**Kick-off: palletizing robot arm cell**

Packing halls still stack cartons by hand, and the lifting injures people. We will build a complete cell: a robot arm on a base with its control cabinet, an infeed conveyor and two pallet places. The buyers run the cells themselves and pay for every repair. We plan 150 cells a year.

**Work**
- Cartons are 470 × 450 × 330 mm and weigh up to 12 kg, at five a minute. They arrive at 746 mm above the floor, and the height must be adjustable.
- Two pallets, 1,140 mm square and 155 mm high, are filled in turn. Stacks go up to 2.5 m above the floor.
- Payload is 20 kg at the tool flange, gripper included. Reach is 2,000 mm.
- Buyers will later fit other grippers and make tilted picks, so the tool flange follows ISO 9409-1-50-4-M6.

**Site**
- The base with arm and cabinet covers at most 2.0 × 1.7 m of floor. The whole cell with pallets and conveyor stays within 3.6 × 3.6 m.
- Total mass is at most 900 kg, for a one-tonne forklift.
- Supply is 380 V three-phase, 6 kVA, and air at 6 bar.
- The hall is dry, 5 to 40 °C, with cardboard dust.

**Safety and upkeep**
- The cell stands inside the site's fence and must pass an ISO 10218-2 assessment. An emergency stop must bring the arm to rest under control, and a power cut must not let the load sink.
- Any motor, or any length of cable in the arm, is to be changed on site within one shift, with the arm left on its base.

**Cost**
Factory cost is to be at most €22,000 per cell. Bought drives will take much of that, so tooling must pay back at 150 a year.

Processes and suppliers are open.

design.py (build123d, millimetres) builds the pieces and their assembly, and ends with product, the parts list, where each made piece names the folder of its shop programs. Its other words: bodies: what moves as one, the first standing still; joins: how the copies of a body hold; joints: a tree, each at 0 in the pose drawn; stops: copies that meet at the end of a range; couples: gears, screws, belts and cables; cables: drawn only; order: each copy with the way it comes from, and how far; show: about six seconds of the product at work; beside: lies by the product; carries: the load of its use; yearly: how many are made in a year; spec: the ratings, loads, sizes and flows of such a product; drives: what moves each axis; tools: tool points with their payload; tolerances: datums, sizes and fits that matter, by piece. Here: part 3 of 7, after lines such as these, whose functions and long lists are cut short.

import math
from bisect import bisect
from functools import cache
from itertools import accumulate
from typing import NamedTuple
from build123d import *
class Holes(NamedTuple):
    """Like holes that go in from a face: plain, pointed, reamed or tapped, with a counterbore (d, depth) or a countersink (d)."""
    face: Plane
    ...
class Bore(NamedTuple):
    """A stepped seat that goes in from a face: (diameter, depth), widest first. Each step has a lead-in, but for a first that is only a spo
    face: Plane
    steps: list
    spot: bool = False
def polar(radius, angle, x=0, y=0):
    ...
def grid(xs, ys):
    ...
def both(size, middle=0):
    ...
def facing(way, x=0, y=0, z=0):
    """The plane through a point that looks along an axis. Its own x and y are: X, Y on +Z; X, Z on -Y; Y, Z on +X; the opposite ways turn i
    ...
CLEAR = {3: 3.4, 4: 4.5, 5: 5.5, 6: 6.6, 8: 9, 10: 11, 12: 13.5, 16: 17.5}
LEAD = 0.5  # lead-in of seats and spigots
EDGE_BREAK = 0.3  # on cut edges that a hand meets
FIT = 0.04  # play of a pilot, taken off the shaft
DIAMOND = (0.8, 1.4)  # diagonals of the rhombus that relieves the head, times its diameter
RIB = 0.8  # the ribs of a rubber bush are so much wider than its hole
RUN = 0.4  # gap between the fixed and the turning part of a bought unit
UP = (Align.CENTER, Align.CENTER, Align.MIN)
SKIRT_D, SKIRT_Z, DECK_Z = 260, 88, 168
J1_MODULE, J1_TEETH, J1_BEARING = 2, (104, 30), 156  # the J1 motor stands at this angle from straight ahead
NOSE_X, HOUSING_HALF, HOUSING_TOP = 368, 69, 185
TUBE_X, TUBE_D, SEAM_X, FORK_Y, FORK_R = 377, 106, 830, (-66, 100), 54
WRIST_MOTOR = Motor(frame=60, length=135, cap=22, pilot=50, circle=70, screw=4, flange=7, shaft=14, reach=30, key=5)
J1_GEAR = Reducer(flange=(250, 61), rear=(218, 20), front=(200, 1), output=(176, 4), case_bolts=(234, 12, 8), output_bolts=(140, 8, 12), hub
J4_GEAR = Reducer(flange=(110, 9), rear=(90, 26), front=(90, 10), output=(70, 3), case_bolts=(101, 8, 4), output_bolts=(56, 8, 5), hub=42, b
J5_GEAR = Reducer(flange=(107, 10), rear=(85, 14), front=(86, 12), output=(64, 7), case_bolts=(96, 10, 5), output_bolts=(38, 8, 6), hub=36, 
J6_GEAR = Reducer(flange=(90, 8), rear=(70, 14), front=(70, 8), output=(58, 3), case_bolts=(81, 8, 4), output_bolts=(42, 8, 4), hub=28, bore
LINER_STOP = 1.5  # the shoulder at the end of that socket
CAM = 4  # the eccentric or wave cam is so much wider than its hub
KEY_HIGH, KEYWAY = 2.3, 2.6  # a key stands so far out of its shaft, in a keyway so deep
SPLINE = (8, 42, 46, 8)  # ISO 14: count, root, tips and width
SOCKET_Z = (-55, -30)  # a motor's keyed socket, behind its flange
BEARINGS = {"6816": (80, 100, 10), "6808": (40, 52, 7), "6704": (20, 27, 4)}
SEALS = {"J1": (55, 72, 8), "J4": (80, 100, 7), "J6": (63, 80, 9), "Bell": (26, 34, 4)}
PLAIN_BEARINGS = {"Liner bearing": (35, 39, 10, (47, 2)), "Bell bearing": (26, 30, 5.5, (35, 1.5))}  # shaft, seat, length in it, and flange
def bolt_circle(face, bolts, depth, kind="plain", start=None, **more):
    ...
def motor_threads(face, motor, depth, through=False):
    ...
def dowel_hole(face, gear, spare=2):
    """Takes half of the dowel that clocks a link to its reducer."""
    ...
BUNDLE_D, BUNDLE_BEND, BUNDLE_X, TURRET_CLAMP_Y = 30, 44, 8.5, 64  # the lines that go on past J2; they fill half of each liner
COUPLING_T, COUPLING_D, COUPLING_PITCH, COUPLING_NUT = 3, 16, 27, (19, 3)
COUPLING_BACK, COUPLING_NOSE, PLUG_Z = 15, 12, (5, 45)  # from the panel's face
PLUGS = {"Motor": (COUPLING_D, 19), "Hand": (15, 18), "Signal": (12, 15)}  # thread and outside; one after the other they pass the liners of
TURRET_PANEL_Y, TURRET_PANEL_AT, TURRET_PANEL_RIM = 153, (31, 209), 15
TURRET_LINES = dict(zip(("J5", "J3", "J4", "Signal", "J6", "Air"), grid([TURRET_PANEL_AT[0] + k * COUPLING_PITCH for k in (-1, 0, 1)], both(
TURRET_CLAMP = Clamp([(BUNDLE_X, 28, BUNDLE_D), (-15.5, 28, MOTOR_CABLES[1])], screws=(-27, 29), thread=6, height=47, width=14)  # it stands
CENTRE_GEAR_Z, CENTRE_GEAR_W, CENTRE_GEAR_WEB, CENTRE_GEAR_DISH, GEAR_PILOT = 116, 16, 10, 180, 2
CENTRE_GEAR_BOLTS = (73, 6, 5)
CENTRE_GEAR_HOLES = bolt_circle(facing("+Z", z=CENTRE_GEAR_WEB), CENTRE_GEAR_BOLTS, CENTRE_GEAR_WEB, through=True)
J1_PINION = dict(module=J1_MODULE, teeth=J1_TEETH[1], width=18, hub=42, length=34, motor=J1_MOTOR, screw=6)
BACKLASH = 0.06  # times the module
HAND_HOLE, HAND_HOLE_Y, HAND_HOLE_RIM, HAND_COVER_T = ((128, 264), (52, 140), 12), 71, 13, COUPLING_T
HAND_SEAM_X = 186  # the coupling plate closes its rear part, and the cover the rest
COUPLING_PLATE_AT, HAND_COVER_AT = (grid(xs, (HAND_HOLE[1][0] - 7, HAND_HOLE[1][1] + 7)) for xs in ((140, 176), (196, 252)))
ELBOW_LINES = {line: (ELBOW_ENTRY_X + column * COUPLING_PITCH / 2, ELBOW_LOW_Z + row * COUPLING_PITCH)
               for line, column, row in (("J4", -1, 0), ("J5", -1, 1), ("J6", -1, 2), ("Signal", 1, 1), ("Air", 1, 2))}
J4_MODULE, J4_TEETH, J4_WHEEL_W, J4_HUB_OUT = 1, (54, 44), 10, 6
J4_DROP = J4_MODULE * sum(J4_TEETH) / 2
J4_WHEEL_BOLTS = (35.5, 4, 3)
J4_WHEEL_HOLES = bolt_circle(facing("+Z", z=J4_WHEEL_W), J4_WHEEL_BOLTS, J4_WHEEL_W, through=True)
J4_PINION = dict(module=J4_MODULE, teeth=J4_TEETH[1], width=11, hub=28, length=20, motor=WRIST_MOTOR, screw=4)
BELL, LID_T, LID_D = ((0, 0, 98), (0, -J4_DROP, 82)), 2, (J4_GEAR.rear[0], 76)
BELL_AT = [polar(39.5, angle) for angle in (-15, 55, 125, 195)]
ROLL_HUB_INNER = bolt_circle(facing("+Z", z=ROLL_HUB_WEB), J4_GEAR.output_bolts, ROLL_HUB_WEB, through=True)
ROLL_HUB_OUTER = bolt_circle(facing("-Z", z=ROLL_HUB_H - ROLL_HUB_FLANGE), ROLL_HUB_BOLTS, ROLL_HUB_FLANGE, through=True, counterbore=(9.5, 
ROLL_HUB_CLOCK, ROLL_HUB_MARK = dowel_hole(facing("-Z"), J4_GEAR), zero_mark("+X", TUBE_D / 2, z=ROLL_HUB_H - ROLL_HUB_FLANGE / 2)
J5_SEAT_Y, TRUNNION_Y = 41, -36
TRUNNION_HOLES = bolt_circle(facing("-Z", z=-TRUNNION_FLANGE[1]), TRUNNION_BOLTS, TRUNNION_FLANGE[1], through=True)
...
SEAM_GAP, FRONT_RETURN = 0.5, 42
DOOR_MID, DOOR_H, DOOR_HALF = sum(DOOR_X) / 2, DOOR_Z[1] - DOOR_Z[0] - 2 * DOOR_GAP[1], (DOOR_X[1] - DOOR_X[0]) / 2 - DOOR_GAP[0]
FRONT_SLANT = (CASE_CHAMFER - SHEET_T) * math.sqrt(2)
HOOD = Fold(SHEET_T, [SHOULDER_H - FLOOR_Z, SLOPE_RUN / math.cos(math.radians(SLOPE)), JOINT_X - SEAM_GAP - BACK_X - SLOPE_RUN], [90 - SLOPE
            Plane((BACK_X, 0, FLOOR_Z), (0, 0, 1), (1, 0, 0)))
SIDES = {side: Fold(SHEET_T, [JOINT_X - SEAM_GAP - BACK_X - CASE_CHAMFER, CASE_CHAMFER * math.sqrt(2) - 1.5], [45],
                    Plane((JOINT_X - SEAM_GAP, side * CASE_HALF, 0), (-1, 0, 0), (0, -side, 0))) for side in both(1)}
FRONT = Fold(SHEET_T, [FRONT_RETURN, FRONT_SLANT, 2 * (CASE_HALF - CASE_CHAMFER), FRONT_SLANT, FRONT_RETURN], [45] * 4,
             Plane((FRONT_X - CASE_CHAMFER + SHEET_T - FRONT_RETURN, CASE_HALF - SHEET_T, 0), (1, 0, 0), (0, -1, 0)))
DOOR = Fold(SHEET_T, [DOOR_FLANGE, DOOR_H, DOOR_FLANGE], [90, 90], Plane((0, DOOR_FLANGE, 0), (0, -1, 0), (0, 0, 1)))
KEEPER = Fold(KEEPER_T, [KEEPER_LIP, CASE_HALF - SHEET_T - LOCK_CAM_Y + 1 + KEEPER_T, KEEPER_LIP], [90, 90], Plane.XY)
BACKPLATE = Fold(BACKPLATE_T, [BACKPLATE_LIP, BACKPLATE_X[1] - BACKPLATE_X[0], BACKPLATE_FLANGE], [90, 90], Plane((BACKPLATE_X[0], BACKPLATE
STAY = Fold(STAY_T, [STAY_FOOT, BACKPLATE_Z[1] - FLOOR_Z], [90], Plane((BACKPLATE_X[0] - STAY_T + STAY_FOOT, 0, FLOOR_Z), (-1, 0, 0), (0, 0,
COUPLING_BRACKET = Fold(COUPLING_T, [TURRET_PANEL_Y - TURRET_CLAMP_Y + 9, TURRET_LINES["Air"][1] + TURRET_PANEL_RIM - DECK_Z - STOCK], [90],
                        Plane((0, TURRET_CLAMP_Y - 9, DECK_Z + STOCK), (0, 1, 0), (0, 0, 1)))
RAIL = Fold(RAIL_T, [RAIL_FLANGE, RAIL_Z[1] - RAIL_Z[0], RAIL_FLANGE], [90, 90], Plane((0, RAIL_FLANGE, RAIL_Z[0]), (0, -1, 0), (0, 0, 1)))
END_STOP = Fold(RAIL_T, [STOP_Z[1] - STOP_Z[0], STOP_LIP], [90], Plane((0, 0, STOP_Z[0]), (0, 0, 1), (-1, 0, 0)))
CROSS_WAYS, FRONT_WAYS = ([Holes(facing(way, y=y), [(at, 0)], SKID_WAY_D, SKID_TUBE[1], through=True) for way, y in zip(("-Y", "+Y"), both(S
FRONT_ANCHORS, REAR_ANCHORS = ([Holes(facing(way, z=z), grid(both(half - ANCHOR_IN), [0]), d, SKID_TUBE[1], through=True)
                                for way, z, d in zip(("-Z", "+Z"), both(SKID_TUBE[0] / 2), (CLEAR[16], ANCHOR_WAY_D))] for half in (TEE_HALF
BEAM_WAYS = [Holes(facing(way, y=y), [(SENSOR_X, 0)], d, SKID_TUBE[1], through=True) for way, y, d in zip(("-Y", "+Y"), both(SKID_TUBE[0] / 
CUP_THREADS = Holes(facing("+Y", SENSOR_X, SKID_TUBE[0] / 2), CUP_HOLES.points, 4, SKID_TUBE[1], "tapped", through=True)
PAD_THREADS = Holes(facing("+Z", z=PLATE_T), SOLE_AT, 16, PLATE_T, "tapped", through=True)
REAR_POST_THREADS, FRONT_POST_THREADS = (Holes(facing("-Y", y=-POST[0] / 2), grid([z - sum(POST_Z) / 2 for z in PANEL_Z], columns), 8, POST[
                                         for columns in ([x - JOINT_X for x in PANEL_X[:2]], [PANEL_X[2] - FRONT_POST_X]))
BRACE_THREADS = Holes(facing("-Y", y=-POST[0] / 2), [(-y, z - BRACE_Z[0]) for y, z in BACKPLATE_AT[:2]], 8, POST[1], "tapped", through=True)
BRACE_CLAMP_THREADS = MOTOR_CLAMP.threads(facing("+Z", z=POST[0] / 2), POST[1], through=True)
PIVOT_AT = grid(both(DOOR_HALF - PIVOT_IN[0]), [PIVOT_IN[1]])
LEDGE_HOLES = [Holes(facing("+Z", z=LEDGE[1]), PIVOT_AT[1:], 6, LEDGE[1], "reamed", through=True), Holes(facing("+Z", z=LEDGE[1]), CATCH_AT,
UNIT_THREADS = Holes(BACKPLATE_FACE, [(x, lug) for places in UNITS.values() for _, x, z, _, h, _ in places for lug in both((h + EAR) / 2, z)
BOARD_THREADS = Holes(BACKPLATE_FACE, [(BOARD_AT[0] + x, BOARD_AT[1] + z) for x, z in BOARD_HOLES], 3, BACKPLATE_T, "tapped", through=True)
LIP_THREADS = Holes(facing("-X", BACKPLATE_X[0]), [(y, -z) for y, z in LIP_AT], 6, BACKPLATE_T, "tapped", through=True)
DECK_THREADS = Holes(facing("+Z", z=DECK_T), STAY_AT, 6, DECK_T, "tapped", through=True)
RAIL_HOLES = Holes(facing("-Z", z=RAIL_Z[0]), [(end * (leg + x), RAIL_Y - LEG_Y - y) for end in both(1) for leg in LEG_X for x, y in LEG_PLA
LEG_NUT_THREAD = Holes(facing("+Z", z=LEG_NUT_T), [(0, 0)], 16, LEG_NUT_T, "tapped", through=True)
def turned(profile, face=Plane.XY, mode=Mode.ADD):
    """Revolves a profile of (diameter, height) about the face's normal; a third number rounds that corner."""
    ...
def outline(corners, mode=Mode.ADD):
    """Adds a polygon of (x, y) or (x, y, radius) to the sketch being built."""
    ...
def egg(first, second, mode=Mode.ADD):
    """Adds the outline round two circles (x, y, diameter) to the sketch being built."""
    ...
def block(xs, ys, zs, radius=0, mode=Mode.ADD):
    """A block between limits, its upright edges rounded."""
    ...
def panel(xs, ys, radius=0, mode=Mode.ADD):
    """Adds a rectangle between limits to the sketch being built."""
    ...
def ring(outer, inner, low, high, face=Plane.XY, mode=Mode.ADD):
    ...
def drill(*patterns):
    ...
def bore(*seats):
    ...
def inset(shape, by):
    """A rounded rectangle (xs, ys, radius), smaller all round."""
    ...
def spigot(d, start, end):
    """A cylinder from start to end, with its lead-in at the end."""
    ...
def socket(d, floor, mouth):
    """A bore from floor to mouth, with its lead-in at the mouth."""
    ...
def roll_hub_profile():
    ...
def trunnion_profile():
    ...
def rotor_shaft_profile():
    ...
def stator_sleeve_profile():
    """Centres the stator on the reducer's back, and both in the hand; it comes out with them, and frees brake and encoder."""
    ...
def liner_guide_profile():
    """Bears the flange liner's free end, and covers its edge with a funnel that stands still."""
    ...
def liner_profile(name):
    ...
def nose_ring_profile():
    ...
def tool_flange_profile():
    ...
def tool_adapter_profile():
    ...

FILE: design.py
def centre_gear_profile():
    tips = J1_MODULE * (J1_TEETH[0] + 2)
    return ([(tips, 0), (tips, CENTRE_GEAR_W)], [*socket(J1_GEAR.hub, GEAR_PILOT, 0), (J1_GEAR.bore, GEAR_PILOT), (J1_GEAR.bore, CENTRE_GEAR_WEB),
                                                 *socket(CENTRE_GEAR_DISH, CENTRE_GEAR_WEB, CENTRE_GEAR_W)])


def roll_gear_profile():
    tips = J4_MODULE * (J4_TEETH[0] + 2)
    return [(tips, 0), (tips, J4_WHEEL_W)], [*socket(J4_GEAR.hub, GEAR_PILOT, 0), (J4_GEAR.tube + 2, GEAR_PILOT), (J4_GEAR.tube + 2, J4_WHEEL_W)]


def pinion_profile(module, teeth, width, hub, length, motor, screw):
    tips = module * (teeth + 2)
    return [(tips, 0), (tips, width), *spigot(hub, width, length)], socket(motor.shaft, 0, length)


def pinion_thread(module, teeth, width, hub, length, motor, screw):
    """For the set screw that bears on the key."""
    return Holes(facing("+X", hub / 2, z=(width + length) / 2), [(0, 0)], screw, (hub - motor.shaft) / 2, "tapped", through=True)


def lathe_work(profile, *patterns):
    outside, inside = profile
    with BuildPart() as piece:
        turned([*outside, *inside[::-1]])
        drill(*patterns)
    return piece.part


def cut_teeth(module, teeth, width):
    """Involute gaps, 20 degrees, with a tooth on +x."""
    pitch, angle = module * teeth / 2, math.radians(20)
    base, root, tip = pitch * math.cos(angle), pitch - 1.25 * module, pitch + 1.1 * module

    def flank(radius, side):
        roll = math.acos(min(base / radius, 1))
        half = (math.pi / 2 + BACKLASH) / teeth - math.tan(angle) + angle + math.tan(roll) - roll
        return polar(radius, side * math.degrees(half))

    start = max(base, root)
    with BuildSketch() as gap:
        with BuildLine():
            for side in both(1):
                ThreePointArc(flank(start, side), flank(pitch, side), flank(tip, side))
                if start > root:
                    Line(flank(root, side), flank(start, side))
            Line(flank(root, -1), flank(root, 1))
            Line(flank(tip, -1), flank(tip, 1))
        make_face()
    with BuildSketch() as gaps:
        with PolarLocations(0, teeth, 180 / teeth):
            add(gap.sketch)
    extrude(gaps.sketch, width, dir=(0, 0, 1), mode=Mode.SUBTRACT)


def pinion(sizes):
    motor = sizes["motor"]
    with BuildPart() as gear:
        add(lathe_work(pinion_profile(**sizes), pinion_thread(**sizes)))
        cut_teeth(sizes["module"], sizes["teeth"], sizes["width"])
        block((0, motor.shaft / 2 + KEYWAY), both(motor.key / 2), (0, sizes["length"]), mode=Mode.SUBTRACT)
    return gear.part


def make_centre_gear():
    with BuildPart() as gear:
        add(lathe_work(centre_gear_profile(), CENTRE_GEAR_HOLES))
        cut_teeth(J1_MODULE, J1_TEETH[0], CENTRE_GEAR_W)
    return gear.part


def make_roll_gear():
    with BuildPart() as gear:
        add(lathe_work(roll_gear_profile(), J4_WHEEL_HOLES))
        cut_teeth(J4_MODULE, J4_TEETH[0], J4_WHEEL_W)
    return gear.part


def make_swing_pinion():
    return pinion(J1_PINION)


def make_roll_pinion():
    return pinion(J4_PINION)

def make_roll_hub():
    return lathe_work(roll_hub_profile(), ROLL_HUB_INNER, ROLL_HUB_OUTER, ROLL_HUB_CLOCK, ROLL_HUB_MARK)


def make_trunnion():
    return lathe_work(trunnion_profile(), TRUNNION_HOLES)


def shaft_flats():
    """Height, shoulder and free end of the flats that drive the reducer and the brake."""
    return [(SHAFT_FLAT, J6_SEAT_Z + J6_GEAR.rear[1] - 2, SHAFT_END_Z), (BRAKE_FLAT, BRAKE_Z - BRAKE[1] + 1, DISC_SEAT_Z)]


def make_rotor_shaft():
    with BuildPart() as shaft:
        add(lathe_work(rotor_shaft_profile()))
        for height, *zs in shaft_flats():
            block((height, SHAFT_D), both(SHAFT_D), zs, mode=Mode.SUBTRACT)
    return shaft.part


def make_stator_sleeve():
    return lathe_work(stator_sleeve_profile(), SLEEVE_HOLES)


def make_liner_guide():
    return lathe_work(liner_guide_profile())


def make_nose_ring():
    return lathe_work(nose_ring_profile(), NOSE_HOLES, NOSE_MARK)


def make_tool_flange():
    return lathe_work(tool_flange_profile(), FLANGE_THREADS, FLANGE_DOWEL, FLANGE_HOLES)


def round_tube(d, wall, length):
    with BuildPart() as tube:
        ring(d, d - 2 * wall, 0, length)
    return tube.part


def make_swing_liner():
    return lathe_work(liner_profile("Swing liner"))


def make_shoulder_liner():
    return lathe_work(liner_profile("Shoulder liner"))


def make_elbow_liner():
    return lathe_work(liner_profile("Elbow liner"))


def make_roll_liner():
    return lathe_work(liner_profile("Roll liner"))


def make_flange_liner():
    return lathe_work(liner_profile("Flange liner"))


# ---- Flat and folded pieces: each is its blank, with its bends
def pierce(points, d):
    with Locations(*points):
        Circle(d / 2, mode=Mode.SUBTRACT)


def plate(blank, thickness, *patterns):
    with BuildPart() as piece:
        extrude(blank, thickness)
        drill(*patterns)
    return piece.part


def brushed(piece, thickness):
    """Breaks the edges of a sheet's outline and cut-outs, or of a tube's ends, on both sides; round holes lie under screw heads and fittings."""
    with BuildPart() as sheet:
        add(piece)
        normals = {}
        for face in sheet.faces():
            for edge in face.edges().filter_by(lambda edge: not edge.is_closed and round(edge.length, 3) != thickness):
                normals.setdefault(edge, []).append(face.normal_at(edge @ 0.5))
        chamfer([edge for edge, (one, other) in normals.items() if one.get_angle(other) > 45], EDGE_BREAK)
    return sheet.part


def tension_plate_blank():
    with BuildSketch() as blank:
        panel(*TENSIONER)
        with Locations(*TENSIONER_THREADS.points):
            SlotCenterToCenter(TENSIONER_TRAVEL, CLEAR[5], rotation=90, mode=Mode.SUBTRACT)
    return blank.sketch


def make_tension_plate():
    """Carries the belt's idler; it is slid in its slots, and clamped, under the belt cover."""
    return plate(tension_plate_blank(), TENSIONER_T, IDLER_THREAD)


def gear_lid_blank():
    with BuildSketch() as blank:
        for y, d in zip((0, -J4_DROP), LID_D):
            with Locations((0, y)):
                Circle(d / 2 - 0.3)
        pierce([(0, 0)], J4_GEAR.hub + 4)
        pierce(BELL_AT, CLEAR[4])
    return blank.sketch


def make_gear_lid():
    """Bedded in sealant, and clamped between bell and reducer."""
    return plate(gear_lid_blank(), LID_T)


def hand_hole_lid(xs, screws, couplings=()):
    with BuildSketch() as blank:
        panel(*inset(HAND_HOLE, -HAND_HOLE_RIM))
        panel(xs, (0, HOUSING_TOP), mode=Mode.INTERSECT)
        pierce(screws, CLEAR[4])
        if couplings:
            pierce(couplings, COUPLING_D + 0.5)
    return blank.sketch


def hand_cover_blank():
    return hand_hole_lid((HAND_SEAM_X + SEAM_GAP, NOSE_X), HAND_COVER_AT)


def make_hand_cover():
    return plate(hand_cover_blank(), HAND_COVER_T)


def coupling_plate_blank():
    return hand_hole_lid((0, HAND_SEAM_X), COUPLING_PLATE_AT, ELBOW_LINES.values())


def make_coupling_plate():
    return plate(coupling_plate_blank(), COUPLING_T)


def coupling_bracket_blank():
    fold, hole = COUPLING_BRACKET, TURRET_CLAMP_Y - COUPLING_BRACKET.place.origin.Y
    (left, right), (first, last) = both(COUPLING_PITCH + TURRET_PANEL_RIM, TURRET_PANEL_AT[0]), TURRET_CLAMP.screws
    waist, edge = fold.bends[0][0] - 6, last + 6  # its foot passes between the grease plug and the bay's wall
    with BuildSketch() as blank:
        outline([(0, hole - first, 3), (2 * hole, hole - first, 3), (2 * hole, -left, 8), (fold.length, -left, 8), (fold.length, -right, 8),
                 (waist, -right), (waist - 28, -edge, 10), (0, -edge, 3)])
        pierce([(hole, -x) for x in TURRET_CLAMP.screws], CLEAR[TURRET_CLAMP.thread])
        pierce([(fold.x(1, z - fold.place.origin.Z), -x) for x, z in TURRET_LINES.values()], COUPLING_D + 0.5)
    return blank.sketch


def make_coupling_bracket():
    return folded(coupling_bracket_blank(), COUPLING_BRACKET)


# ---- The tool
def make_tool_adapter():
    return lathe_work(tool_adapter_profile(), ADAPTER_HOLES, ADAPTER_THREADS, ADAPTER_DOWEL, ADAPTER_MARK)


def stem_collar_blank():
    with BuildSketch() as blank:
        Circle(ADAPTER_D / 2)
        pierce([(0, 0)], 2 * TOOL_WAY)
        pierce(ADAPTER_THREADS.points, CLEAR[6])
    return blank.sketch


def make_stem_collar():
    return plate(stem_collar_blank(), COLLAR_T)


def make_stem():
    return round_tube(STEM_D, STEM_WALL, STEM_LENGTH)


def stem_foot_blank():
    with BuildSketch() as blank:
        panel(*STEM_FOOT)
        pierce([(0, 0)], 2 * TOOL_WAY)
    return blank.sketch


def make_stem_foot():
    return plate(stem_foot_blank(), STEM_FOOT_T, STEM_FOOT_HOLES)


def chambers(shape, wall):
    """The three rooms between the walls and the two ribs of manifold or head."""
    (x0, x1), ys, _ = inset(shape, wall)
    inner, outer = both(TOOL_RIB_W / 2, TOOL_RIB_X)
    return [(xs, ys, 11) for xs in ((x0, -outer), (-inner, inner), (outer, x1))]


def air_gap(through_end):
    return (-TOOL_RIB_X - 24, MANIFOLD[0][1] + 14 if through_end else TOOL_RIB_X + 24), both(AIR_GAP_HALF), 11


def air_box(shape, height, wall, through_end, *patterns):
    with BuildPart() as box:
        block(*shape[:2], (0, height), shape[2])
        for xs, ys, radius in chambers(shape, wall):
            block(xs, ys, (0, height - TOOL_SKIN), radius, Mode.SUBTRACT)
        xs, ys, radius = air_gap(through_end)
        block(xs, ys, (0, AIR_GAP_H), radius, Mode.SUBTRACT)
        drill(*patterns)
    return box.part


def make_manifold():
    return air_box(MANIFOLD, MANIFOLD_H, MANIFOLD_WALL, True, MANIFOLD_HOLES, MANIFOLD_WAY, EXHAUST)


def make_vacuum_head():
    with BuildPart() as head:
        add(air_box(HEAD, HEAD_H, HEAD_WALL, False, HEAD_THREADS, EJECTOR_THREADS, SUCTION_PORT, SUCTION_THREADS))
        with BuildSketch():
            panel(*inset(HEAD_GROOVE, -GROOVE_W / 2))
            panel(*inset(HEAD_GROOVE, GROOVE_W / 2), Mode.SUBTRACT)
        extrude(amount=GROOVE_DEPTH, mode=Mode.SUBTRACT)
    return head.part


def suction_blank(cells=()):
    with BuildSketch() as blank:
        panel(*HEAD)
        if cells:
            pierce(cells, FOAM_HOLE)
    return blank.sketch


def make_suction_plate():
    return plate(suction_blank(), SUCTION_T, SUCTION_SINKS, RESTRICTORS)


def make_suction_pad():
    return plate(suction_blank(SUCTION_AT), FOAM_T)


# ---- Skid, pedestal, cabinet and conveyor
def folded(blank, fold, *patterns):
    t, span = fold.thickness, blank.bounding_box()

    def strip(x0, x1):
        with BuildSketch() as part:
            add(blank)
            panel((x0, x1), (span.min.Y - 1, span.max.Y + 1), mode=Mode.INTERSECT)
        return part.sketch

    at, done = Location(fold.place), 0
    with BuildPart() as sheet:
        for start, end, angle in fold.bends:
            extrude(at * strip(done, start), t, dir=Plane(at).z_dir)
            zone, hinge = strip(start, end).bounding_box(), at * Pos(start, 0, 2 * t)
            with BuildSketch(Plane(at * Location(facing("+X", start)))) as edge:
                panel((zone.min.Y, zone.max.Y), (0, t))
            revolve(edge.sketch, Axis(hinge.position, -Plane(at).y_dir), angle)
            at, done = hinge * Rot(0, -angle, 0) * Pos(-end, 0, -2 * t), end
        extrude(at * strip(done, fold.length), t, dir=Plane(at).z_dir)
        drill(*patterns)
    return sheet.part


def box_tube(section, xs, *patterns):
    """Square hollow section along x, to EN 10219."""
    size, wall = section
    with BuildPart() as tube:
        with BuildSketch(facing("+X", xs[0])):
            RectangleRounded(size, size, 2 * wall)
            RectangleRounded(size - 2 * wall, size - 2 * wall, wall, mode=Mode.SUBTRACT)
        extrude(amount=xs[1] - xs[0])
        drill(*patterns)
    return tube.part


TUBES = {
    "Skid front tube": (SKID_TUBE, both(TEE_HALF), *FRONT_WAYS, *FRONT_ANCHORS),
    "Skid cross tube": (SKID_TUBE, both(TEE_HALF - DECK_T), *CROSS_WAYS),
    "Skid rear tube": (SKID_TUBE, both(SKID_HALF), *REAR_ANCHORS),
    "Skid beam": (SKID_TUBE, BEAM_X, *BEAM_WAYS, CUP_THREADS),
    "Rear post": (POST, both((POST_Z[1] - POST_Z[0]) / 2), REAR_POST_THREADS),
    "Front post": (POST, both((POST_Z[1] - POST_Z[0]) / 2), FRONT_POST_THREADS),
    "Brace": (POST, both(REAR_POST_Y - POST[0] / 2), BRACE_THREADS, BRACE_CLAMP_THREADS),
    "Conveyor leg": (LEG, (LEG_Z[0] + LEG_NUT_T, LEG_Z[1])),
    "Long tie": (LEG, (LEG_X[0] + LEG[0] / 2, LEG_X[1] - LEG[0] / 2)),
    "Cross tie": (LEG, both(LEG_Y - LEG[0] / 2)),
    "Lock bar": (LOCK_BAR, LOCK_BAR_Y),
}


def make_skid_front_tube():
    return brushed(box_tube(*TUBES["Skid front tube"]), SKID_TUBE[1])


def make_skid_cross_tube():
    return box_tube(*TUBES["Skid cross tube"])


def make_skid_rear_tube():
    return brushed(box_tube(*TUBES["Skid rear tube"]), SKID_TUBE[1])


def make_skid_beam():
    return box_tube(*TUBES["Skid beam"])


def make_rear_post():
    return box_tube(*TUBES["Rear post"])


def make_front_post():
    return box_tube(*TUBES["Front post"])


def make_brace():
    return box_tube(*TUBES["Brace"])


def make_conveyor_leg():
    return box_tube(*TUBES["Conveyor leg"])


def make_long_tie():
    return box_tube(*TUBES["Long tie"])


def make_cross_tie():
    return box_tube(*TUBES["Cross tie"])


def sensor_cup_profile():
    (d, t), floor, hole = CUP_FLANGE, CUP_FLOOR - CUP_DEPTH, SENSOR_D + 0.5
    return [*spigot(WINDOW_D - 0.4, 0, -CUP_DEPTH), (d, 0), (d, 1), (d - 4, t)], [(hole, -CUP_DEPTH), (hole, floor), *socket(CUP_BORE, floor, t)]


def make_sensor_cup():
    return lathe_work(sensor_cup_profile(), CUP_HOLES)


def skid_deck_blank():
    with BuildSketch() as blank:
        half = [(SKID_X[0], SKID_HALF), (TEE_X, SKID_HALF), (TEE_X, TEE_HALF), (SKID_X[1], TEE_HALF)]
        outline([(x, y, 3) for x, y in half] + [(x, -y, 3) for x, y in half[::-1]])
        pierce([FLOOR_WAY[:2]], FLOOR_WAY[2])
        pierce(SOLE_AT, CLEAR[16])
        pierce(ANCHOR_AT, ANCHOR_WAY_D)
    return blank.sketch


def make_skid_deck():
    return brushed(plate(skid_deck_blank(), DECK_T, DECK_THREADS), DECK_T)


def skid_end_plate_blank():
    with BuildSketch() as blank:
        panel((TEE_X, SKID_X[1] - SKID_TUBE[0]), (0, SKID_TUBE[0]))
    return blank.sketch


def make_skid_end_plate():
    return plate(skid_end_plate_blank(), DECK_T)


def bolt_pad_blank():
    with BuildSketch() as blank:
        panel(FRAME_X, both(BEAM_Y[-1] - SKID_TUBE[0] / 2))
        pierce([FLOOR_WAY[:2]], FLOOR_WAY[2])
    return blank.sketch


def make_bolt_pad():
    return brushed(plate(bolt_pad_blank(), PLATE_T, PAD_THREADS), PLATE_T)


def pedestal_sole_blank():
    with BuildSketch() as blank:
        panel(FRAME_X, both(FRAME_HALF), 10)
        pierce([FLOOR_WAY[:2]], FLOOR_WAY[2])
        pierce(SOLE_AT, PLATE_T - 2)
    return blank.sketch


def make_pedestal_sole():
    return plate(pedestal_sole_blank(), PLATE_T)


def chamfered_plan(rear, front, half):
    outline([(rear, -half), (front - CASE_CHAMFER, -half), (front, CASE_CHAMFER - half), (front, half - CASE_CHAMFER), (front - CASE_CHAMFER, half), (rear, half)])


def pedestal_head_blank():
    with BuildSketch() as blank:
        chamfered_plan(FRAME_X[0], FRONT_X - 2 * SHEET_T, FRAME_HALF - SEAM_GAP)
        pierce([(0, 0)], FLOOR_WAY[2])
    return blank.sketch


def make_pedestal_head():
    with BuildPart() as head:
        extrude(pedestal_head_blank(), HEAD_PLATE_T)
        with BuildSketch(MOUNT_FACE):
            panel(*MOUNT_SEAT)
        extrude(amount=MOUNT_SKIM, mode=Mode.SUBTRACT)
        drill(*MOUNT_HOLES, HEAD_HOLDS)
    return head.part


def pedestal_top_blank():
    with BuildSketch() as blank:
        chamfered_plan(JOINT_X + SEAM_GAP, FRONT_X, CASE_HALF)
        panel(*MOUNT_SEAT, Mode.SUBTRACT)
        pierce(TOP_AT, CLEAR[5])
    return blank.sketch


def make_pedestal_top():
    return brushed(plate(pedestal_top_blank(), SHEET_T), SHEET_T)


def side_panel_blank():
    with BuildSketch() as blank:
        panel((JOINT_X + SEAM_GAP, FRONT_X - CASE_CHAMFER), (FLOOR_Z, CASE_Z), 1)
        pierce(grid(PANEL_X[1:], PANEL_Z), CLEAR[8])
    return blank.sketch


def make_side_panel():
    return brushed(plate(side_panel_blank(), SHEET_T), SHEET_T)


def front_panel_blank():
    hole = PANEL_X[2] - FRONT.place.origin.X
    with BuildSketch() as blank:
        panel((0, FRONT.length), (FLOOR_Z, CASE_Z))
        pierce(grid((hole, FRONT.length - hole), PANEL_Z), CLEAR[8])
        with Locations(*[(FRONT.x(leg, FRONT_SLANT / 2), CASE_Z - CORNER_SLOT[2]) for leg in (1, 3)]):
            SlotOverall(*CORNER_SLOT[:2], mode=Mode.SUBTRACT)
    return blank.sketch


def make_front_panel():
    return brushed(folded(front_panel_blank(), FRONT), SHEET_T)


def cabinet_side_blank(side):
    """Its top edge follows the hood's underside, round the chamfered corner too."""
    fold, tilt = SIDES[side], math.radians(SLOPE)
    start, end, _ = fold.bends[0]
    seam = fold.place.origin.X

    def under(x):
        return SHOULDER_H + (x - BACK_X) * math.tan(tilt) - SHEET_T / math.cos(tilt) - 0.2

    ridge, corner = BACK_X + (CASE_Z - under(BACK_X)) / math.tan(tilt), under(BACK_X + CASE_CHAMFER - 1.2)
    edge = [(0, FLOOR_Z), (fold.length, FLOOR_Z), (fold.length, under(BACK_X + 0.5)), (end, corner), (start, corner), (start - 1, under(seam - start + 1)), (seam - ridge, CASE_Z, 3), (0, CASE_Z)]
    with BuildSketch() as blank:
        outline([(x, -side * z, *radius) for x, z, *radius in edge])
        panel([seam - x for x in DOOR_X], [-side * z for z in DOOR_Z], 1, Mode.SUBTRACT)
        panel(both(VENT_CUT / 2, seam - HIGH_VENT[0]), both(VENT_CUT / 2, -side * HIGH_VENT[1]), 1, Mode.SUBTRACT)
        pierce([(seam - PANEL_X[0], -side * z) for z in PANEL_Z], CLEAR[8])
        if side > 0:
            pierce([(seam - x, -z) for x, z in (*INLET_AT, STOP_AT)], PANEL_HOLE)
            with BuildSketch(mode=Mode.SUBTRACT), Locations((seam - LOCK_AT[0], -LOCK_AT[1])):
                Circle(PANEL_HOLE / 2)
                Rectangle(PANEL_HOLE + 1, LOCK_FLATS + 0.2, mode=Mode.INTERSECT)
    return blank.sketch


def make_cabinet_right_side():
    return brushed(folded(cabinet_side_blank(-1), SIDES[-1]), SHEET_T)


def make_cabinet_left_side():
    return brushed(folded(cabinet_side_blank(1), SIDES[1]), SHEET_T)


def cabinet_hood_blank():
    narrow, screen = CASE_HALF - CASE_CHAMFER, HOOD.x(1, SCREEN_UP)
    half = [(0, narrow), (HOOD.bends[0][1] + 1, narrow), (HOOD.x(1, CASE_CHAMFER / math.cos(math.radians(SLOPE))), CASE_HALF), (HOOD.length, CASE_HALF)]
    with BuildSketch() as blank:
        outline(half + [(x, -y) for x, y in half[::-1]])
        pierce([(SWITCH_Z - FLOOR_Z, 0), *[(HOOD.x(2, x - BACK_X - SLOPE_RUN), y) for x, y in LAMP_AT]], PANEL_HOLE)
        pierce([(SWITCH_Z + SWITCH_PIN[1] - FLOOR_Z, 0)], CLEAR[SWITCH_PIN[0]])
        panel(both(SCREEN_CUT[0] / 2, screen), both(SCREEN_CUT[1] / 2), 2, Mode.SUBTRACT)
        pierce([(screen + x, y) for x, y in SCREEN_AT], CLEAR[4])
    return blank.sketch


def make_cabinet_hood():
    return brushed(folded(cabinet_hood_blank(), HOOD), SHEET_T)


def door_blank():
    pin = DOOR_FLANGE - PIVOT_IN[1]
    with BuildSketch() as blank:
        panel((0, DOOR.length), both(DOOR_HALF))
        panel(both(VENT_CUT / 2, DOOR.x(1, LOW_VENT_Z - DOOR_Z[0] - DOOR_GAP[1])), both(VENT_CUT / 2), 1, Mode.SUBTRACT)
        pierce(grid((pin, DOOR.length - pin), [x for x, _ in PIVOT_AT]), 6.4)
    return blank.sketch


def make_door():
    return brushed(folded(door_blank(), DOOR), SHEET_T)


def door_ledge_blank():
    with BuildSketch() as blank:
        panel(both(DOOR_HALF + 12), (SHEET_T, LEDGE[0]))
    return blank.sketch


def make_door_ledge():
    return plate(door_ledge_blank(), LEDGE[1], *LEDGE_HOLES)


def door_keeper_blank():
    with BuildSketch() as blank:
        panel((0, KEEPER.length), both(KEEPER_W / 2), 3)
    return blank.sketch


def make_door_keeper():
    return folded(door_keeper_blank(), KEEPER)


def make_lock_bar():
    return box_tube(*TUBES["Lock bar"])


def lock_cam_blank():
    size, wall = LOCK_BAR
    with BuildSketch() as blank:
        egg(*LOCK_CAM)
        RectangleRounded(size + 0.2, size + 0.2, wall, mode=Mode.SUBTRACT)
    return blank.sketch


def make_lock_cam():
    return plate(lock_cam_blank(), LOCK_CAM_T)


def backplate_blank():
    with BuildSketch() as blank:
        panel((0, BACKPLATE.length), [-z for z in BACKPLATE_Z])
        pierce([(BACKPLATE.x(2, y + BACKPLATE_T / 2), -z) for y, z in BACKPLATE_AT], CLEAR[8])
    return blank.sketch


def make_backplate():
    return folded(backplate_blank(), BACKPLATE, UNIT_THREADS, BOARD_THREADS, LIP_THREADS)


def backplate_stay_blank():
    near, far = (-y for y in STAY_Y)
    with BuildSketch() as blank:
        outline([(0, far, 3), (STAY.length, far, 3), (STAY.length, far + STAY_TOP_W, 3), (STAY.x(1, STAY_FOOT), near), (0, near, 3)])
        with Locations(*[(STAY.place.origin.X - x, -y) for x, y in STAY_AT], *[(STAY.x(1, z - FLOOR_Z), -y) for y, z in LIP_AT]):
            SlotCenterToCenter(STAY_SLOT, CLEAR[6], mode=Mode.SUBTRACT)
    return blank.sketch


def make_backplate_stay():
    return folded(backplate_stay_blank(), STAY)


def side_rail_blank():
    with BuildSketch() as blank:
        panel((0, RAIL.length), both(RAIL_LENGTH / 2))
        with Locations(*grid([RAIL.x(1, ROLLER_Z - RAIL_Z[0])], ROLLER_X)):
            RegularPolygon((AXLE_HEX + 0.4) / 2, 6, major_radius=False, rotation=30, mode=Mode.SUBTRACT)
        pierce(grid([RAIL.x(1, TAB_Z - RAIL_Z[0])], TAB_X), CLEAR[6])
        pierce(grid([RAIL.x(1, EYE_AT[1] - RAIL_Z[0])], [end * x for end in both(1) for x in both(10, EYE_AT[0])]), CLEAR[4])
    return blank.sketch


def make_side_rail():
    return brushed(folded(side_rail_blank(), RAIL, RAIL_HOLES), RAIL_T)


def guide_blank():
    with BuildSketch() as blank:
        panel((-RAIL_LENGTH / 2, GUIDE_LENGTH - RAIL_LENGTH / 2), (RAIL_Z[1] - 6, GUIDE_TOP), 2)
        for x in TAB_X:
            panel(both(15, x), (TAB_Z - 12, RAIL_Z[1]), 3)
        pierce(grid(TAB_X, [TAB_Z]), CLEAR[6])
    return blank.sketch


def make_guide():
    return brushed(plate(guide_blank(), RAIL_T), RAIL_T)


def end_stop_blank():
    with BuildSketch() as blank:
        panel((0, END_STOP.length), both(RAIL_Y + RAIL_FLANGE))
    return blank.sketch


def make_end_stop():
    return brushed(folded(end_stop_blank(), END_STOP), RAIL_T)


def leg_plate_blank():
    with BuildSketch() as blank:
        panel(*LEG_PLATE)
        pierce(LEG_PLATE_AT, CLEAR[6])
    return blank.sketch


def make_leg_plate():
    return plate(leg_plate_blank(), RAIL_Z[0] - LEG_Z[1])


def leg_nut_blank():
    with BuildSketch() as blank:
        RectangleRounded(LEG[0], LEG[0], 2 * LEG[1])
    return blank.sketch


def make_leg_nut():
    return plate(leg_nut_blank(), LEG_NUT_T, LEG_NUT_THREAD)


def make_signal_board():
    """Switches the valve, the lamps, the motor roller and five signals to the site's line, and takes in the four sensors; nothing on it is above 24 V."""
    with BuildPart() as board:
        with BuildSketch():
            Rectangle(*BOARD)
            pierce(BOARD_HOLES, 3.2)
        extrude(amount=BOARD_T)
    return board.part

# ---- Standard parts
@cache
def make_screw(standard, d, length):
    tip, head = [(0, -length), (0.8 * d, -length), (d, 0.1 * d - length)], {3: 5.5, 4: 7, 5: 8.5, 6: 10, 8: 13, 10: 16, 12: 18, 16: 24}[d]
    rest = {"ISO4762": [(d, 0), (head, 0), (head, 0.9 * d), (head - 0.2 * d, d), (0, d)],
            "ISO7380": [(d, 0), (1.75 * d, 0), (1.75 * d, 0.1 * d), (1.4 * d, 0.4 * d), (0.8 * d, 0.55 * d), (0, 0.55 * d)],
            "ISO10642": [(d, -0.62 * d), (2.24 * d, 0), (0, 0)], "ISO4026": [(d, 0), (0, 0)]}[standard]
    with BuildPart() as screw:
        turned(tip + rest)
        with BuildSketch(Plane.XY.offset(rest[-1][1])):
            RegularPolygon({"ISO4762": 0.4, "ISO4026": 0.25}.get(standard, 0.31) * d, 6, major_radius=False)
        extrude(amount=-0.4 * d, mode=Mode.SUBTRACT)
    return screw.part


@cache
def make_dowel(d, length):
    with BuildPart() as pin:
        Cylinder(d / 2, length, align=UP)
        chamfer(pin.edges().filter_by(GeomType.CIRCLE), LEAD)
    return pin.part


def make_diamond_pin(d, length):
    """Its upper half is the shank, which is pressed in; the lower is the head, with its lands toward y."""
    with BuildPart() as pin:
        add(make_dowel(d, length))
        ring(2 * d, d - FIT, 0, length / 2, mode=Mode.SUBTRACT)
        with BuildSketch():
            Circle(d)
            outline([polar(DIAMOND[k % 2] * d / 2, 90 * k) for k in range(4)], Mode.SUBTRACT)
        extrude(amount=length / 2, mode=Mode.SUBTRACT)
    return pin.part


@cache
def make_nut(d, flats, height):
    with BuildPart() as nut:
        with BuildSketch():
            RegularPolygon(flats / 2, 6, major_radius=False)
            pierce([(0, 0)], d)
        extrude(amount=height)
    return nut.part


@cache
def make_lock_nut():
    with BuildPart() as nut:
        add(make_nut(6, 10, 5.2))
        turned([(6, 5.2), (9.4, 5.2), (8, 7), (6, 7)])
    return nut.part


def ball_row(size, play=0, mode=Mode.ADD):
    inner, outer, width = BEARINGS[size]
    with Locations((0, 0, width / 2)):
        Torus((inner + outer) / 4, 0.15 * (outer - inner) + play, mode=mode)


def make_inner_ring(size):
    inner, outer, width = BEARINGS[size]
    with BuildPart() as race:
        ring(inner + 0.32 * (outer - inner), inner, 0, width)
        ball_row(size, 0.05, Mode.SUBTRACT)
    return race.part


def make_outer_ring(size):
    """Balls and cage are drawn as one with it"""
    inner, outer, width = BEARINGS[size]
    with BuildPart() as race:
        ring(outer, inner + 0.32 * (outer - inner) + 0.2, 0, width)
        ball_row(size)
    return race.part


def make_lip_seal(joint):
    shaft, seat, width = SEALS[joint]
    with BuildPart() as seal:
        ring(seat + 0.3, shaft - 0.6, 0, width)  # as moulded
        ring(seat - width / 2, shaft + width / 2, 0, 0.75 * width, mode=Mode.SUBTRACT)
    return seal.part


@cache
def make_plain_bearing(name):
    shaft, seat, length, (flange, t) = PLAIN_BEARINGS[name]
    return lathe_work(([*spigot(seat + FIT, 0, -length), (flange, 0), (flange, t)], socket(shaft + RUN / 2, -length, t)))


def make_port_ring():
    with BuildPart() as seal:
        Torus(sum(PORT_RING) / 2, PORT_RING[1] / 2)
    return seal.part


def make_head_ring():
    with BuildPart() as seal:
        with BuildSketch(mode=Mode.PRIVATE) as run:
            panel(*HEAD_GROOVE)
        with BuildSketch(facing("+X", y=HEAD_GROOVE[1][1])):
            Circle(HEAD_CORD / 2)
        sweep(path=run.sketch.wire())
    return seal.part


# ---- What guards and holds the cables
def ribbed(hole, length):
    """The outside of a rubber shank that hangs from z = 0, from its tip up."""
    ribs = [corner for share in (0.8, 0.5) for corner in ((hole, -share * length - 0.8), (hole + RIB, -share * length), (hole, 0.2 - share * length))]
    return [(hole, -length), *ribs, (hole, 0)]


@cache
def make_bush(name):
    hole, way, length = BUSHES[name]
    mouth = min((hole - way) / 4, 3)
    with BuildPart() as bush:
        turned([(way, -length, mouth), *ribbed(hole, length), (way, 0, mouth)])
    return bush.part


@cache
def make_grommet(name):
    hole, way, wall = GROMMETS[name]
    with BuildPart() as grommet:
        turned([(way, -wall - 2, 1), (hole + 4, -wall - 2, 1), (hole + 4, -wall), (hole, -wall), (hole, 0), (hole + 6, 0), (hole + 6, 2, 1), (way, 2, 1)])
    return grommet.part


def make_hatch_plug():
    (lip, _), (hole, _) = BELT_HATCH.steps
    with BuildPart() as lid:
        turned([(0, 0), (hole - 5, 0), (hole - 5, -5), *ribbed(hole, 5), (lip - 1, 0), (lip - 1, 3, 1), (0, 3)])
    return lid.part


@cache
def make_anchor_plug():
    with BuildPart() as lid:
        turned([(0, -3), (ANCHOR_WAY_D - 6, -3), (ANCHOR_WAY_D - 6, -DECK_T), *ribbed(ANCHOR_WAY_D, DECK_T), (0, 0)])
    return lid.part


@cache
def make_edge_guard(liner, grip=GUARD_GRIP):
    d, wall, _ = LINERS[liner]
    with BuildPart() as guard:
        turned([(d - RIB, 0), (d - RIB, -grip), (d + 5, -grip), (d + 5, 3, 1), (d - 2 * wall, 3, 2), (d - 2 * wall, 0)])
    return guard.part


def make_clamp(clamp):
    end = 1.1 * clamp.thread
    with BuildPart() as halves:
        block((clamp.screws[0] - end, clamp.screws[1] + end), both(clamp.width / 2), (0, clamp.height), 2)
        drill(*(Holes(facing("-Y", y=-clamp.width / 2), [(x, z)], d, clamp.width) for x, z, d in clamp.ways),
              Holes(facing("+Z", z=clamp.height), grid(clamp.screws, [0]), CLEAR[clamp.thread], clamp.height))
    return halves.part


def make_socket(nose=COUPLING_D, way=0):
    """A bulkhead fitting; the panel's outer face is z = 0."""
    collar = -COUPLING_T - 4
    with BuildPart() as fitting:
        turned([(way, -COUPLING_BACK), (15, -COUPLING_BACK), (15, collar), (COUPLING_D, collar), (COUPLING_D, PLUG_Z[0] - 1), (way, PLUG_Z[0] - 1)])
        turned([(way, 0), *spigot(nose, 0, COUPLING_NOSE), (way, COUPLING_NOSE)])
        with Locations((0, 0, collar)):
            add(make_nut(15, COUPLING_NUT[0], 4))
    return fitting.part


def make_line_plug(kind):
    (nose, d), (low, high) = PLUGS[kind], PLUG_Z
    with BuildPart() as shell:
        turned([(0, COUPLING_NOSE), (nose, COUPLING_NOSE), (nose, low), (d, low), (d, low + 14), (d - 2, low + 15), (d - 2, high - 8), (d - 5, high), (0, high)])
    return shell.part


@cache
def make_earth_stud():
    with BuildPart() as stud:
        turned([(0, 0), (13, 0), (13, STUD_FOOT), *spigot(6, STUD_FOOT, 14), (0, 14)])
    return stud.part


LUG_RING, LUG_T, LUG_NECK = (12, 6.4), 1, 13
LUG_BARREL, LUG_SLEEVE = (5.6, 6.2), (6.7, 13.5)  # diameter and length
LUG_END = (LUG_NECK + LUG_BARREL[1] - 0.8, 0, LUG_BARREL[0] / 2)


@cache
def make_earth_lug():
    with BuildPart() as lug:
        with BuildSketch():
            Circle(LUG_RING[0] / 2)
            panel((0, LUG_NECK - 0.2), both(0.85 * LUG_BARREL[0] / 2))
            pierce([(0, 0)], LUG_RING[1])
        extrude(amount=LUG_T)
        ring(LUG_BARREL[0], LUG_BARREL[0] - 2 * LUG_T, -LUG_BARREL[1], 0, facing("+X", *LUG_END))
    return lug.part


HAND_LUG_T, HAND_LUG_END = 0.8, (11, 0, 1.7)


def make_hand_lug():
    barrel = 2 * HAND_LUG_END[2]
    with BuildPart() as lug:
        with BuildSketch():
            Circle(4)
            panel((0, 7), both(0.4 * barrel))
            pierce([(0, 0)], 4.3)
        extrude(amount=HAND_LUG_T)
        ring(barrel, barrel - 1.5, -5, 0, facing("+X", *HAND_LUG_END))
    return lug.part


@cache
def make_earth_sleeve():
    d, length = LUG_SLEEVE
    with BuildPart() as sleeve:
        turned([(LUG_BARREL[0] + 0.06, 0), (d, 0), (d, length, 0.2), (LUG_BARREL[0] + 0.06, length)], facing("+X", LUG_NECK, z=LUG_END[2]))
    return sleeve.part


# ---- Servo motors: the flange's face is z = 0, the shaft looks up
def octagon(flats, diagonal):
    Rectangle(flats, flats)
    Rectangle(diagonal, diagonal, rotation=45, mode=Mode.INTERSECT)


def motor_room(motor):
    """Diameter, front and back of the room for stator and brake."""
    return 0.84 * motor.frame, -motor.flange - 2, motor.cap + 4 - motor.length


def motor_socket(motor):
    """Width and height of the socket, with its flat plug."""
    return max(motor.frame / 4, 18), max(0.16 * motor.frame, 12)


def stator_bore(motor):
    return (0.72 if motor.bore else 0.58) * motor_room(motor)[0]


def splined(low, high, play=0, mode=Mode.ADD):
    count, root, tips, width = SPLINE
    with BuildSketch(Plane.XY.offset(low)) as teeth:
        with PolarLocations(root / 2, count):
            Rectangle(2 * (tips - root), width - play)
        Circle((root - play) / 2)
        Circle(tips / 2 - 8 * play, mode=Mode.INTERSECT)
    extrude(teeth.sketch, high - low, mode=mode)


def motor_housing(motor):
    d, front, back = motor_room(motor)
    half, (width, height) = motor.frame / 2, motor_socket(motor)
    with BuildPart() as housing:
        with BuildSketch():
            octagon(motor.frame, motor.circle + 2.4 * motor.screw)
        extrude(amount=-motor.flange)
        with BuildSketch(Plane.XY.offset(-motor.flange)):
            octagon(motor.frame, motor.circle - 1.5 * motor.screw - 3)
            with Locations(*grid(both(half), both(half / 4)), *grid(both(half / 4), [-half])):  # cooling grooves
                Circle(half / 20, mode=Mode.SUBTRACT)
        extrude(amount=motor.cap + motor.flange - motor.length)
        turned([(0, 0), *spigot(motor.pilot - FIT, 0, 3), (0, 3)])
        block(both(width / 2), (half - 1, half + height), SOCKET_Z, 2)
        if motor.stub:
            behind, top = motor.stub
            turned([(0, half - 1), (20, half - 1), (20, top - 26), (27, top - 26), (27, top, 5), (0, top)], facing("+Y", z=-behind))
        ring(d, 0, back, front, mode=Mode.SUBTRACT)
        ring(motor.shaft + 2 * RUN, 0, -motor.length, 3, mode=Mode.SUBTRACT)
        drill(bolt_circle(Plane.XY, (motor.circle, 4, motor.screw), motor.flange))
    return housing.part


def motor_stator(motor):
    d, front, back = motor_room(motor)
    with BuildPart() as stator:
        ring(d, stator_bore(motor), front + 0.68 * (back - front), front)
    return stator.part


def motor_rotor(motor):
    _, front, back = motor_room(motor)
    with BuildPart() as rotor:
        ring(motor.shaft - FIT / 2, 0, motor.cap / 2 - motor.length, 6 if motor.bore else motor.reach)
        ring(stator_bore(motor) - 1.2, motor.shaft - 1, front + 0.62 * (back - front), front - 6)
        if motor.bore:
            splined(6, motor.reach, FIT / 2)
            ring(motor.bore, 0, -motor.length, motor.reach, mode=Mode.SUBTRACT)
        else:
            block((motor.shaft / 2 - 1.5, motor.shaft / 2 + KEY_HIGH), both((motor.key - FIT) / 2), (0.36 * motor.reach, motor.reach - 1))  # its fitted key
    return rotor.part


def motor_brake(motor):
    d, front, back = motor_room(motor)
    with BuildPart() as brake:
        ring(d, motor.shaft + 2 * RUN, back, back + 0.26 * (front - back))
    return brake.part


def motor_encoder(motor):
    with BuildPart() as encoder:
        with BuildSketch(Plane.XY.offset(motor.cap - motor.length)):
            octagon(0.92 * motor.frame, 0.92 * motor.frame)
        extrude(amount=-0.4 * motor.cap, taper=45)
        with BuildSketch(Plane.XY.offset(motor.cap - motor.length)):
            octagon(0.68 * motor.frame, 0.72 * motor.frame)
        extrude(amount=-motor.cap)
        ring(motor.shaft + 2 * RUN, 0, 0.4 * motor.cap - motor.length, 0, mode=Mode.SUBTRACT)
        if motor.bore:
            bore(Bore(facing("-Z", z=-motor.length), [(PLAIN_BEARINGS["Liner bearing"][1], motor.cap)]))
    return encoder.part


# ---- Reducers: case with main bearing and seals, output, and input; their teeth are not drawn
def reducer_case(gear, sunk=0, *patterns):
    (rear_d, rear), (d, t), (front_d, front) = gear.rear, gear.flange, gear.front
    hub, room = gear.hub + 2 * RUN, gear.output[0] + 2 * RUN
    with BuildPart() as case:
        turned([*spigot(rear_d - FIT, 0, -rear), (d, 0), (d, t), *spigot(front_d - FIT, t, t + front), (room, t + front), (room, 5 - rear), (hub, 5 - rear), (hub, -rear)])
        drill(bolt_circle(facing("+Z", z=t), gear.case_bolts, t, counterbore=(1.7 * gear.case_bolts[2], sunk) if sunk else ()), *patterns)
    return case.part


def ported_case(gear, ports):
    """A groove inside joins the grease ports to the gears' room."""
    floor = ports.depth - gear.rear[1]
    with BuildPart() as case:
        add(reducer_case(gear, 0, ports))
        ring(2 * math.hypot(*ports.points[0]), 0, floor - 3, floor + 1, mode=Mode.SUBTRACT)
    return case.part


def output_threads(gear):
    return bolt_circle(facing("+Z", z=gear.face), gear.output_bolts, 2 * gear.output_bolts[2] + 1, "tapped", through=True)


def reducer_output(gear):
    low, stop, hub = 5 + RUN - gear.rear[1], gear.face - LINER_STOP, gear.hub + CAM + 2 * RUN
    way = next(d - 2 * wall for d, wall, _ in LINERS.values() if d == gear.tube)
    inside = [(hub, low), (hub, stop - gear.grip), *socket(gear.tube + FIT, stop, stop - gear.grip), *socket(way, stop, gear.face)]
    clock = [dowel_hole(facing("+Z", z=gear.face), gear, 0)] if gear.dowel else []
    return lathe_work((spigot(gear.output[0] - FIT, low, gear.face), inside), output_threads(gear), *clock)


def input_end(gear):
    return gear.face - LINER_STOP - gear.grip - RUN


def reducer_input(gear, out=0, *patterns):
    low, high = -gear.rear[1] - out, input_end(gear)
    cam = 5 + RUN - gear.rear[1]
    return lathe_work(([*spigot(gear.hub - FIT, cam, low), (gear.hub + CAM, cam), (gear.hub + CAM, high)], [(gear.bore, low), (gear.bore, high)]), *patterns)


def keyed_socket(motor, low, high, face=Plane.XY):
    ring(motor.shaft, 0, low, high, face, Mode.SUBTRACT)
    with BuildSketch(face.offset(low)) as keyway:
        panel((0, motor.shaft / 2 + KEY_HIGH + 0.3), both(motor.key / 2))
    extrude(keyway.sketch, high - low, mode=Mode.SUBTRACT)


def splined_input(gear):
    with BuildPart() as shaft:
        add(reducer_input(gear))
        splined(-gear.rear[1], 4, mode=Mode.SUBTRACT)
        bore(Bore(facing("-Z", z=-gear.rear[1]), [(SPLINE[2] + 1, 3)]))
    return shaft.part


J1_SLEEVE_OUT = CENTRE_GEAR_Z + GEAR_PILOT - SKIRT_Z - J1_GEAR.rear[1]
J1_SLEEVE_THREADS = bolt_circle(facing("-Z", z=-J1_GEAR.rear[1] - J1_SLEEVE_OUT), CENTRE_GEAR_BOLTS, 12, "tapped", through=True)
J4_INPUT_THREADS = bolt_circle(facing("-Z", z=-J4_GEAR.rear[1] - J4_HUB_OUT), J4_WHEEL_BOLTS, 8, "tapped", through=True)
J4_BACK_THREADS = Holes(facing("-Z", z=-J4_GEAR.rear[1]), [(x, -y) for x, y in BELL_AT], 4, 12, "tapped", through=True)


def flatted_stub(low, high, face=Plane.XY):
    """A shaft end for a pulley, with a flat for its set screw."""
    ring(PULLEY_BORE - FIT / 2, 0, low, high, face)
    with BuildSketch(face.offset(high)) as flat:
        panel((PULLEY_BORE / 2 - 1, PULLEY_BORE), both(PULLEY_BORE))
    extrude(flat.sketch, -10, mode=Mode.SUBTRACT)


def make_j5_output():
    low, floor, hub = 5 + RUN - J5_GEAR.rear[1], input_end(J5_GEAR) + RUN, J5_GEAR.hub + 2 * RUN
    return lathe_work((spigot(J5_GEAR.output[0] - FIT, low, J5_GEAR.face), [(hub, low), (hub, floor), (0, floor), (0, J5_GEAR.face)]), output_threads(J5_GEAR))


def make_j5_wave_generator():
    with BuildPart() as shaft:
        ring(J5_GEAR.hub, 0, -J5_GEAR.rear[1], input_end(J5_GEAR))
        flatted_stub(J5_GEAR.rear[1], BELT_Y + 14 - J5_SEAT_Y - J5_GEAR.flange[1], facing("-Z"))
    return shaft.part


def flatted_socket(d, flat, low, high):
    with BuildSketch(Plane.XY.offset(low)) as hole:
        Circle((d + FIT) / 2)
        panel((flat + FIT / 2, d), both(d), mode=Mode.SUBTRACT)
    extrude(hole.sketch, high - low, mode=Mode.SUBTRACT)


def make_j6_wave_generator():
    with BuildPart() as shaft:
        add(reducer_input(J6_GEAR))
        flatted_socket(SHAFT_D, SHAFT_FLAT, -J6_GEAR.rear[1], input_end(J6_GEAR))
        bore(Bore(facing("-Z", z=-J6_GEAR.rear[1]), [(SHAFT_D + FIT, 3)]))
    return shaft.part


# ---- J5's bevel gearbox, about the crossing of its shafts, and its belt
BEVEL_MOTOR_THREADS = motor_threads(facing("-X", -BEVEL_BACK), WRIST_MOTOR, 8, through=True)
BEVEL_WHEEL, BEVEL_RACE = [(0, 11), (21, 11), (33, 17), (33, 19)], (34, 24, 33)
BEVEL_FOOT_X = both(3, SEAM_X - BEVEL_X - 3)
PULLEY_THREAD = Holes(facing("+X", 11, z=10), [(0, 0)], 4, 5.5, "tapped", through=True)


def make_bevel_case():
    along, half = facing("+X"), BEVEL_SIZE / 2
    with BuildPart() as case:
        block((-half, BEVEL_FOOT_X[0]), both(half), both(half), 4)
        with BuildSketch(along.offset(BEVEL_FOOT_X[0])):
            panel(*BEVEL_FOOT)
            pierce(BEVEL_THREADS.points, CLEAR[5])
        extrude(amount=BEVEL_FOOT_X[1] - BEVEL_FOOT_X[0])
        ring(BEVEL_SIZE - 6, 0, -BEVEL_BACK, 0, along)
        with BuildSketch(along.offset(-BEVEL_BACK)):
            octagon(WRIST_MOTOR.frame, WRIST_MOTOR.circle + 9)
        extrude(amount=BEVEL_MOTOR_THREADS.depth)
        ring(30, 0, 0, BELT_Y - 10, facing("+Y"))
        ring(PULLEY_BORE + 2 * RUN, 0, -24, BELT_Y, facing("+Y"), Mode.SUBTRACT)
        bore(Bore(BEVEL_MOTOR_THREADS.face, [(WRIST_MOTOR.pilot, 4), (24 + 2 * RUN, BEVEL_BACK)]))
        block(*[both(BEVEL_WHEEL[-1][1] + RUN)] * 3, mode=Mode.SUBTRACT)
        ring(BEVEL_RACE[0] + 2 * RUN, 0, BEVEL_RACE[1] - RUN, BEVEL_RACE[2] + RUN, facing("-X"), Mode.SUBTRACT)
        drill(BEVEL_MOTOR_THREADS)
    return case.part


def make_bevel_input():
    with BuildPart() as hub:
        turned([*BEVEL_WHEEL, (24, BEVEL_WHEEL[-1][1]), (24, BEVEL_BACK - 5), (0, BEVEL_BACK - 5)], facing("-X"))
        ring(BEVEL_RACE[0], 0, *BEVEL_RACE[1:], facing("-X"))
        keyed_socket(WRIST_MOTOR, -BEVEL_BACK, WRIST_MOTOR.reach + 1 - BEVEL_BACK, facing("+X"))
    return hub.part


def make_bevel_output():
    with BuildPart() as shaft:
        flatted_stub(RUN - 24, BELT_Y + 14, facing("+Y"))
        turned([*BEVEL_WHEEL, (0, BEVEL_WHEEL[-1][1])], facing("+Y"))
    return shaft.part


def make_pulley(flanged=True):
    """The gearbox's pulley tracks the belt; the reducer's is plain, so that the belt slides onto it from the side."""
    half = BELT_W / 2 + 0.5
    with BuildPart() as pulley:
        ring(PULLEY_D, PULLEY_BORE, -half, half)
        with PolarLocations(PULLEY_D / 2 - 0.3, PULLEY_TEETH):
            Cylinder(0.9, 2 * half, mode=Mode.SUBTRACT)
        for z in (-half - 1, half) if flanged else ():
            ring(PULLEY_D + 4, PULLEY_BORE, z, z + 1)
        ring(22, PULLEY_BORE, half, 14)
        drill(PULLEY_THREAD)
    return pulley.part


def make_timing_belt():  # its teeth are left out
    half, dip = BELT_SPAN / 2, math.radians(BELT_DIP)
    with BuildPart() as belt:
        with BuildSketch():
            for out, mode in ((BELT_T, Mode.ADD), (0, Mode.SUBTRACT)):
                r = PULLEY_D / 2 + out
                end, high = half + r, r * math.tan(math.pi / 4 + dip / 2)
                outline([(-end, -r, r), (end, -r, r), (end, high, r), (0, r / math.cos(dip) - half * math.tan(dip), IDLER_D / 2 + BELT_T - out), (-end, high, r)], mode)
        extrude(amount=BELT_W / 2, both=True)
    return belt.part


IDLER_SPAN = both(BELT_W / 2 + 1, BELT_Y - POCKET_Y[1] - TENSIONER_T)
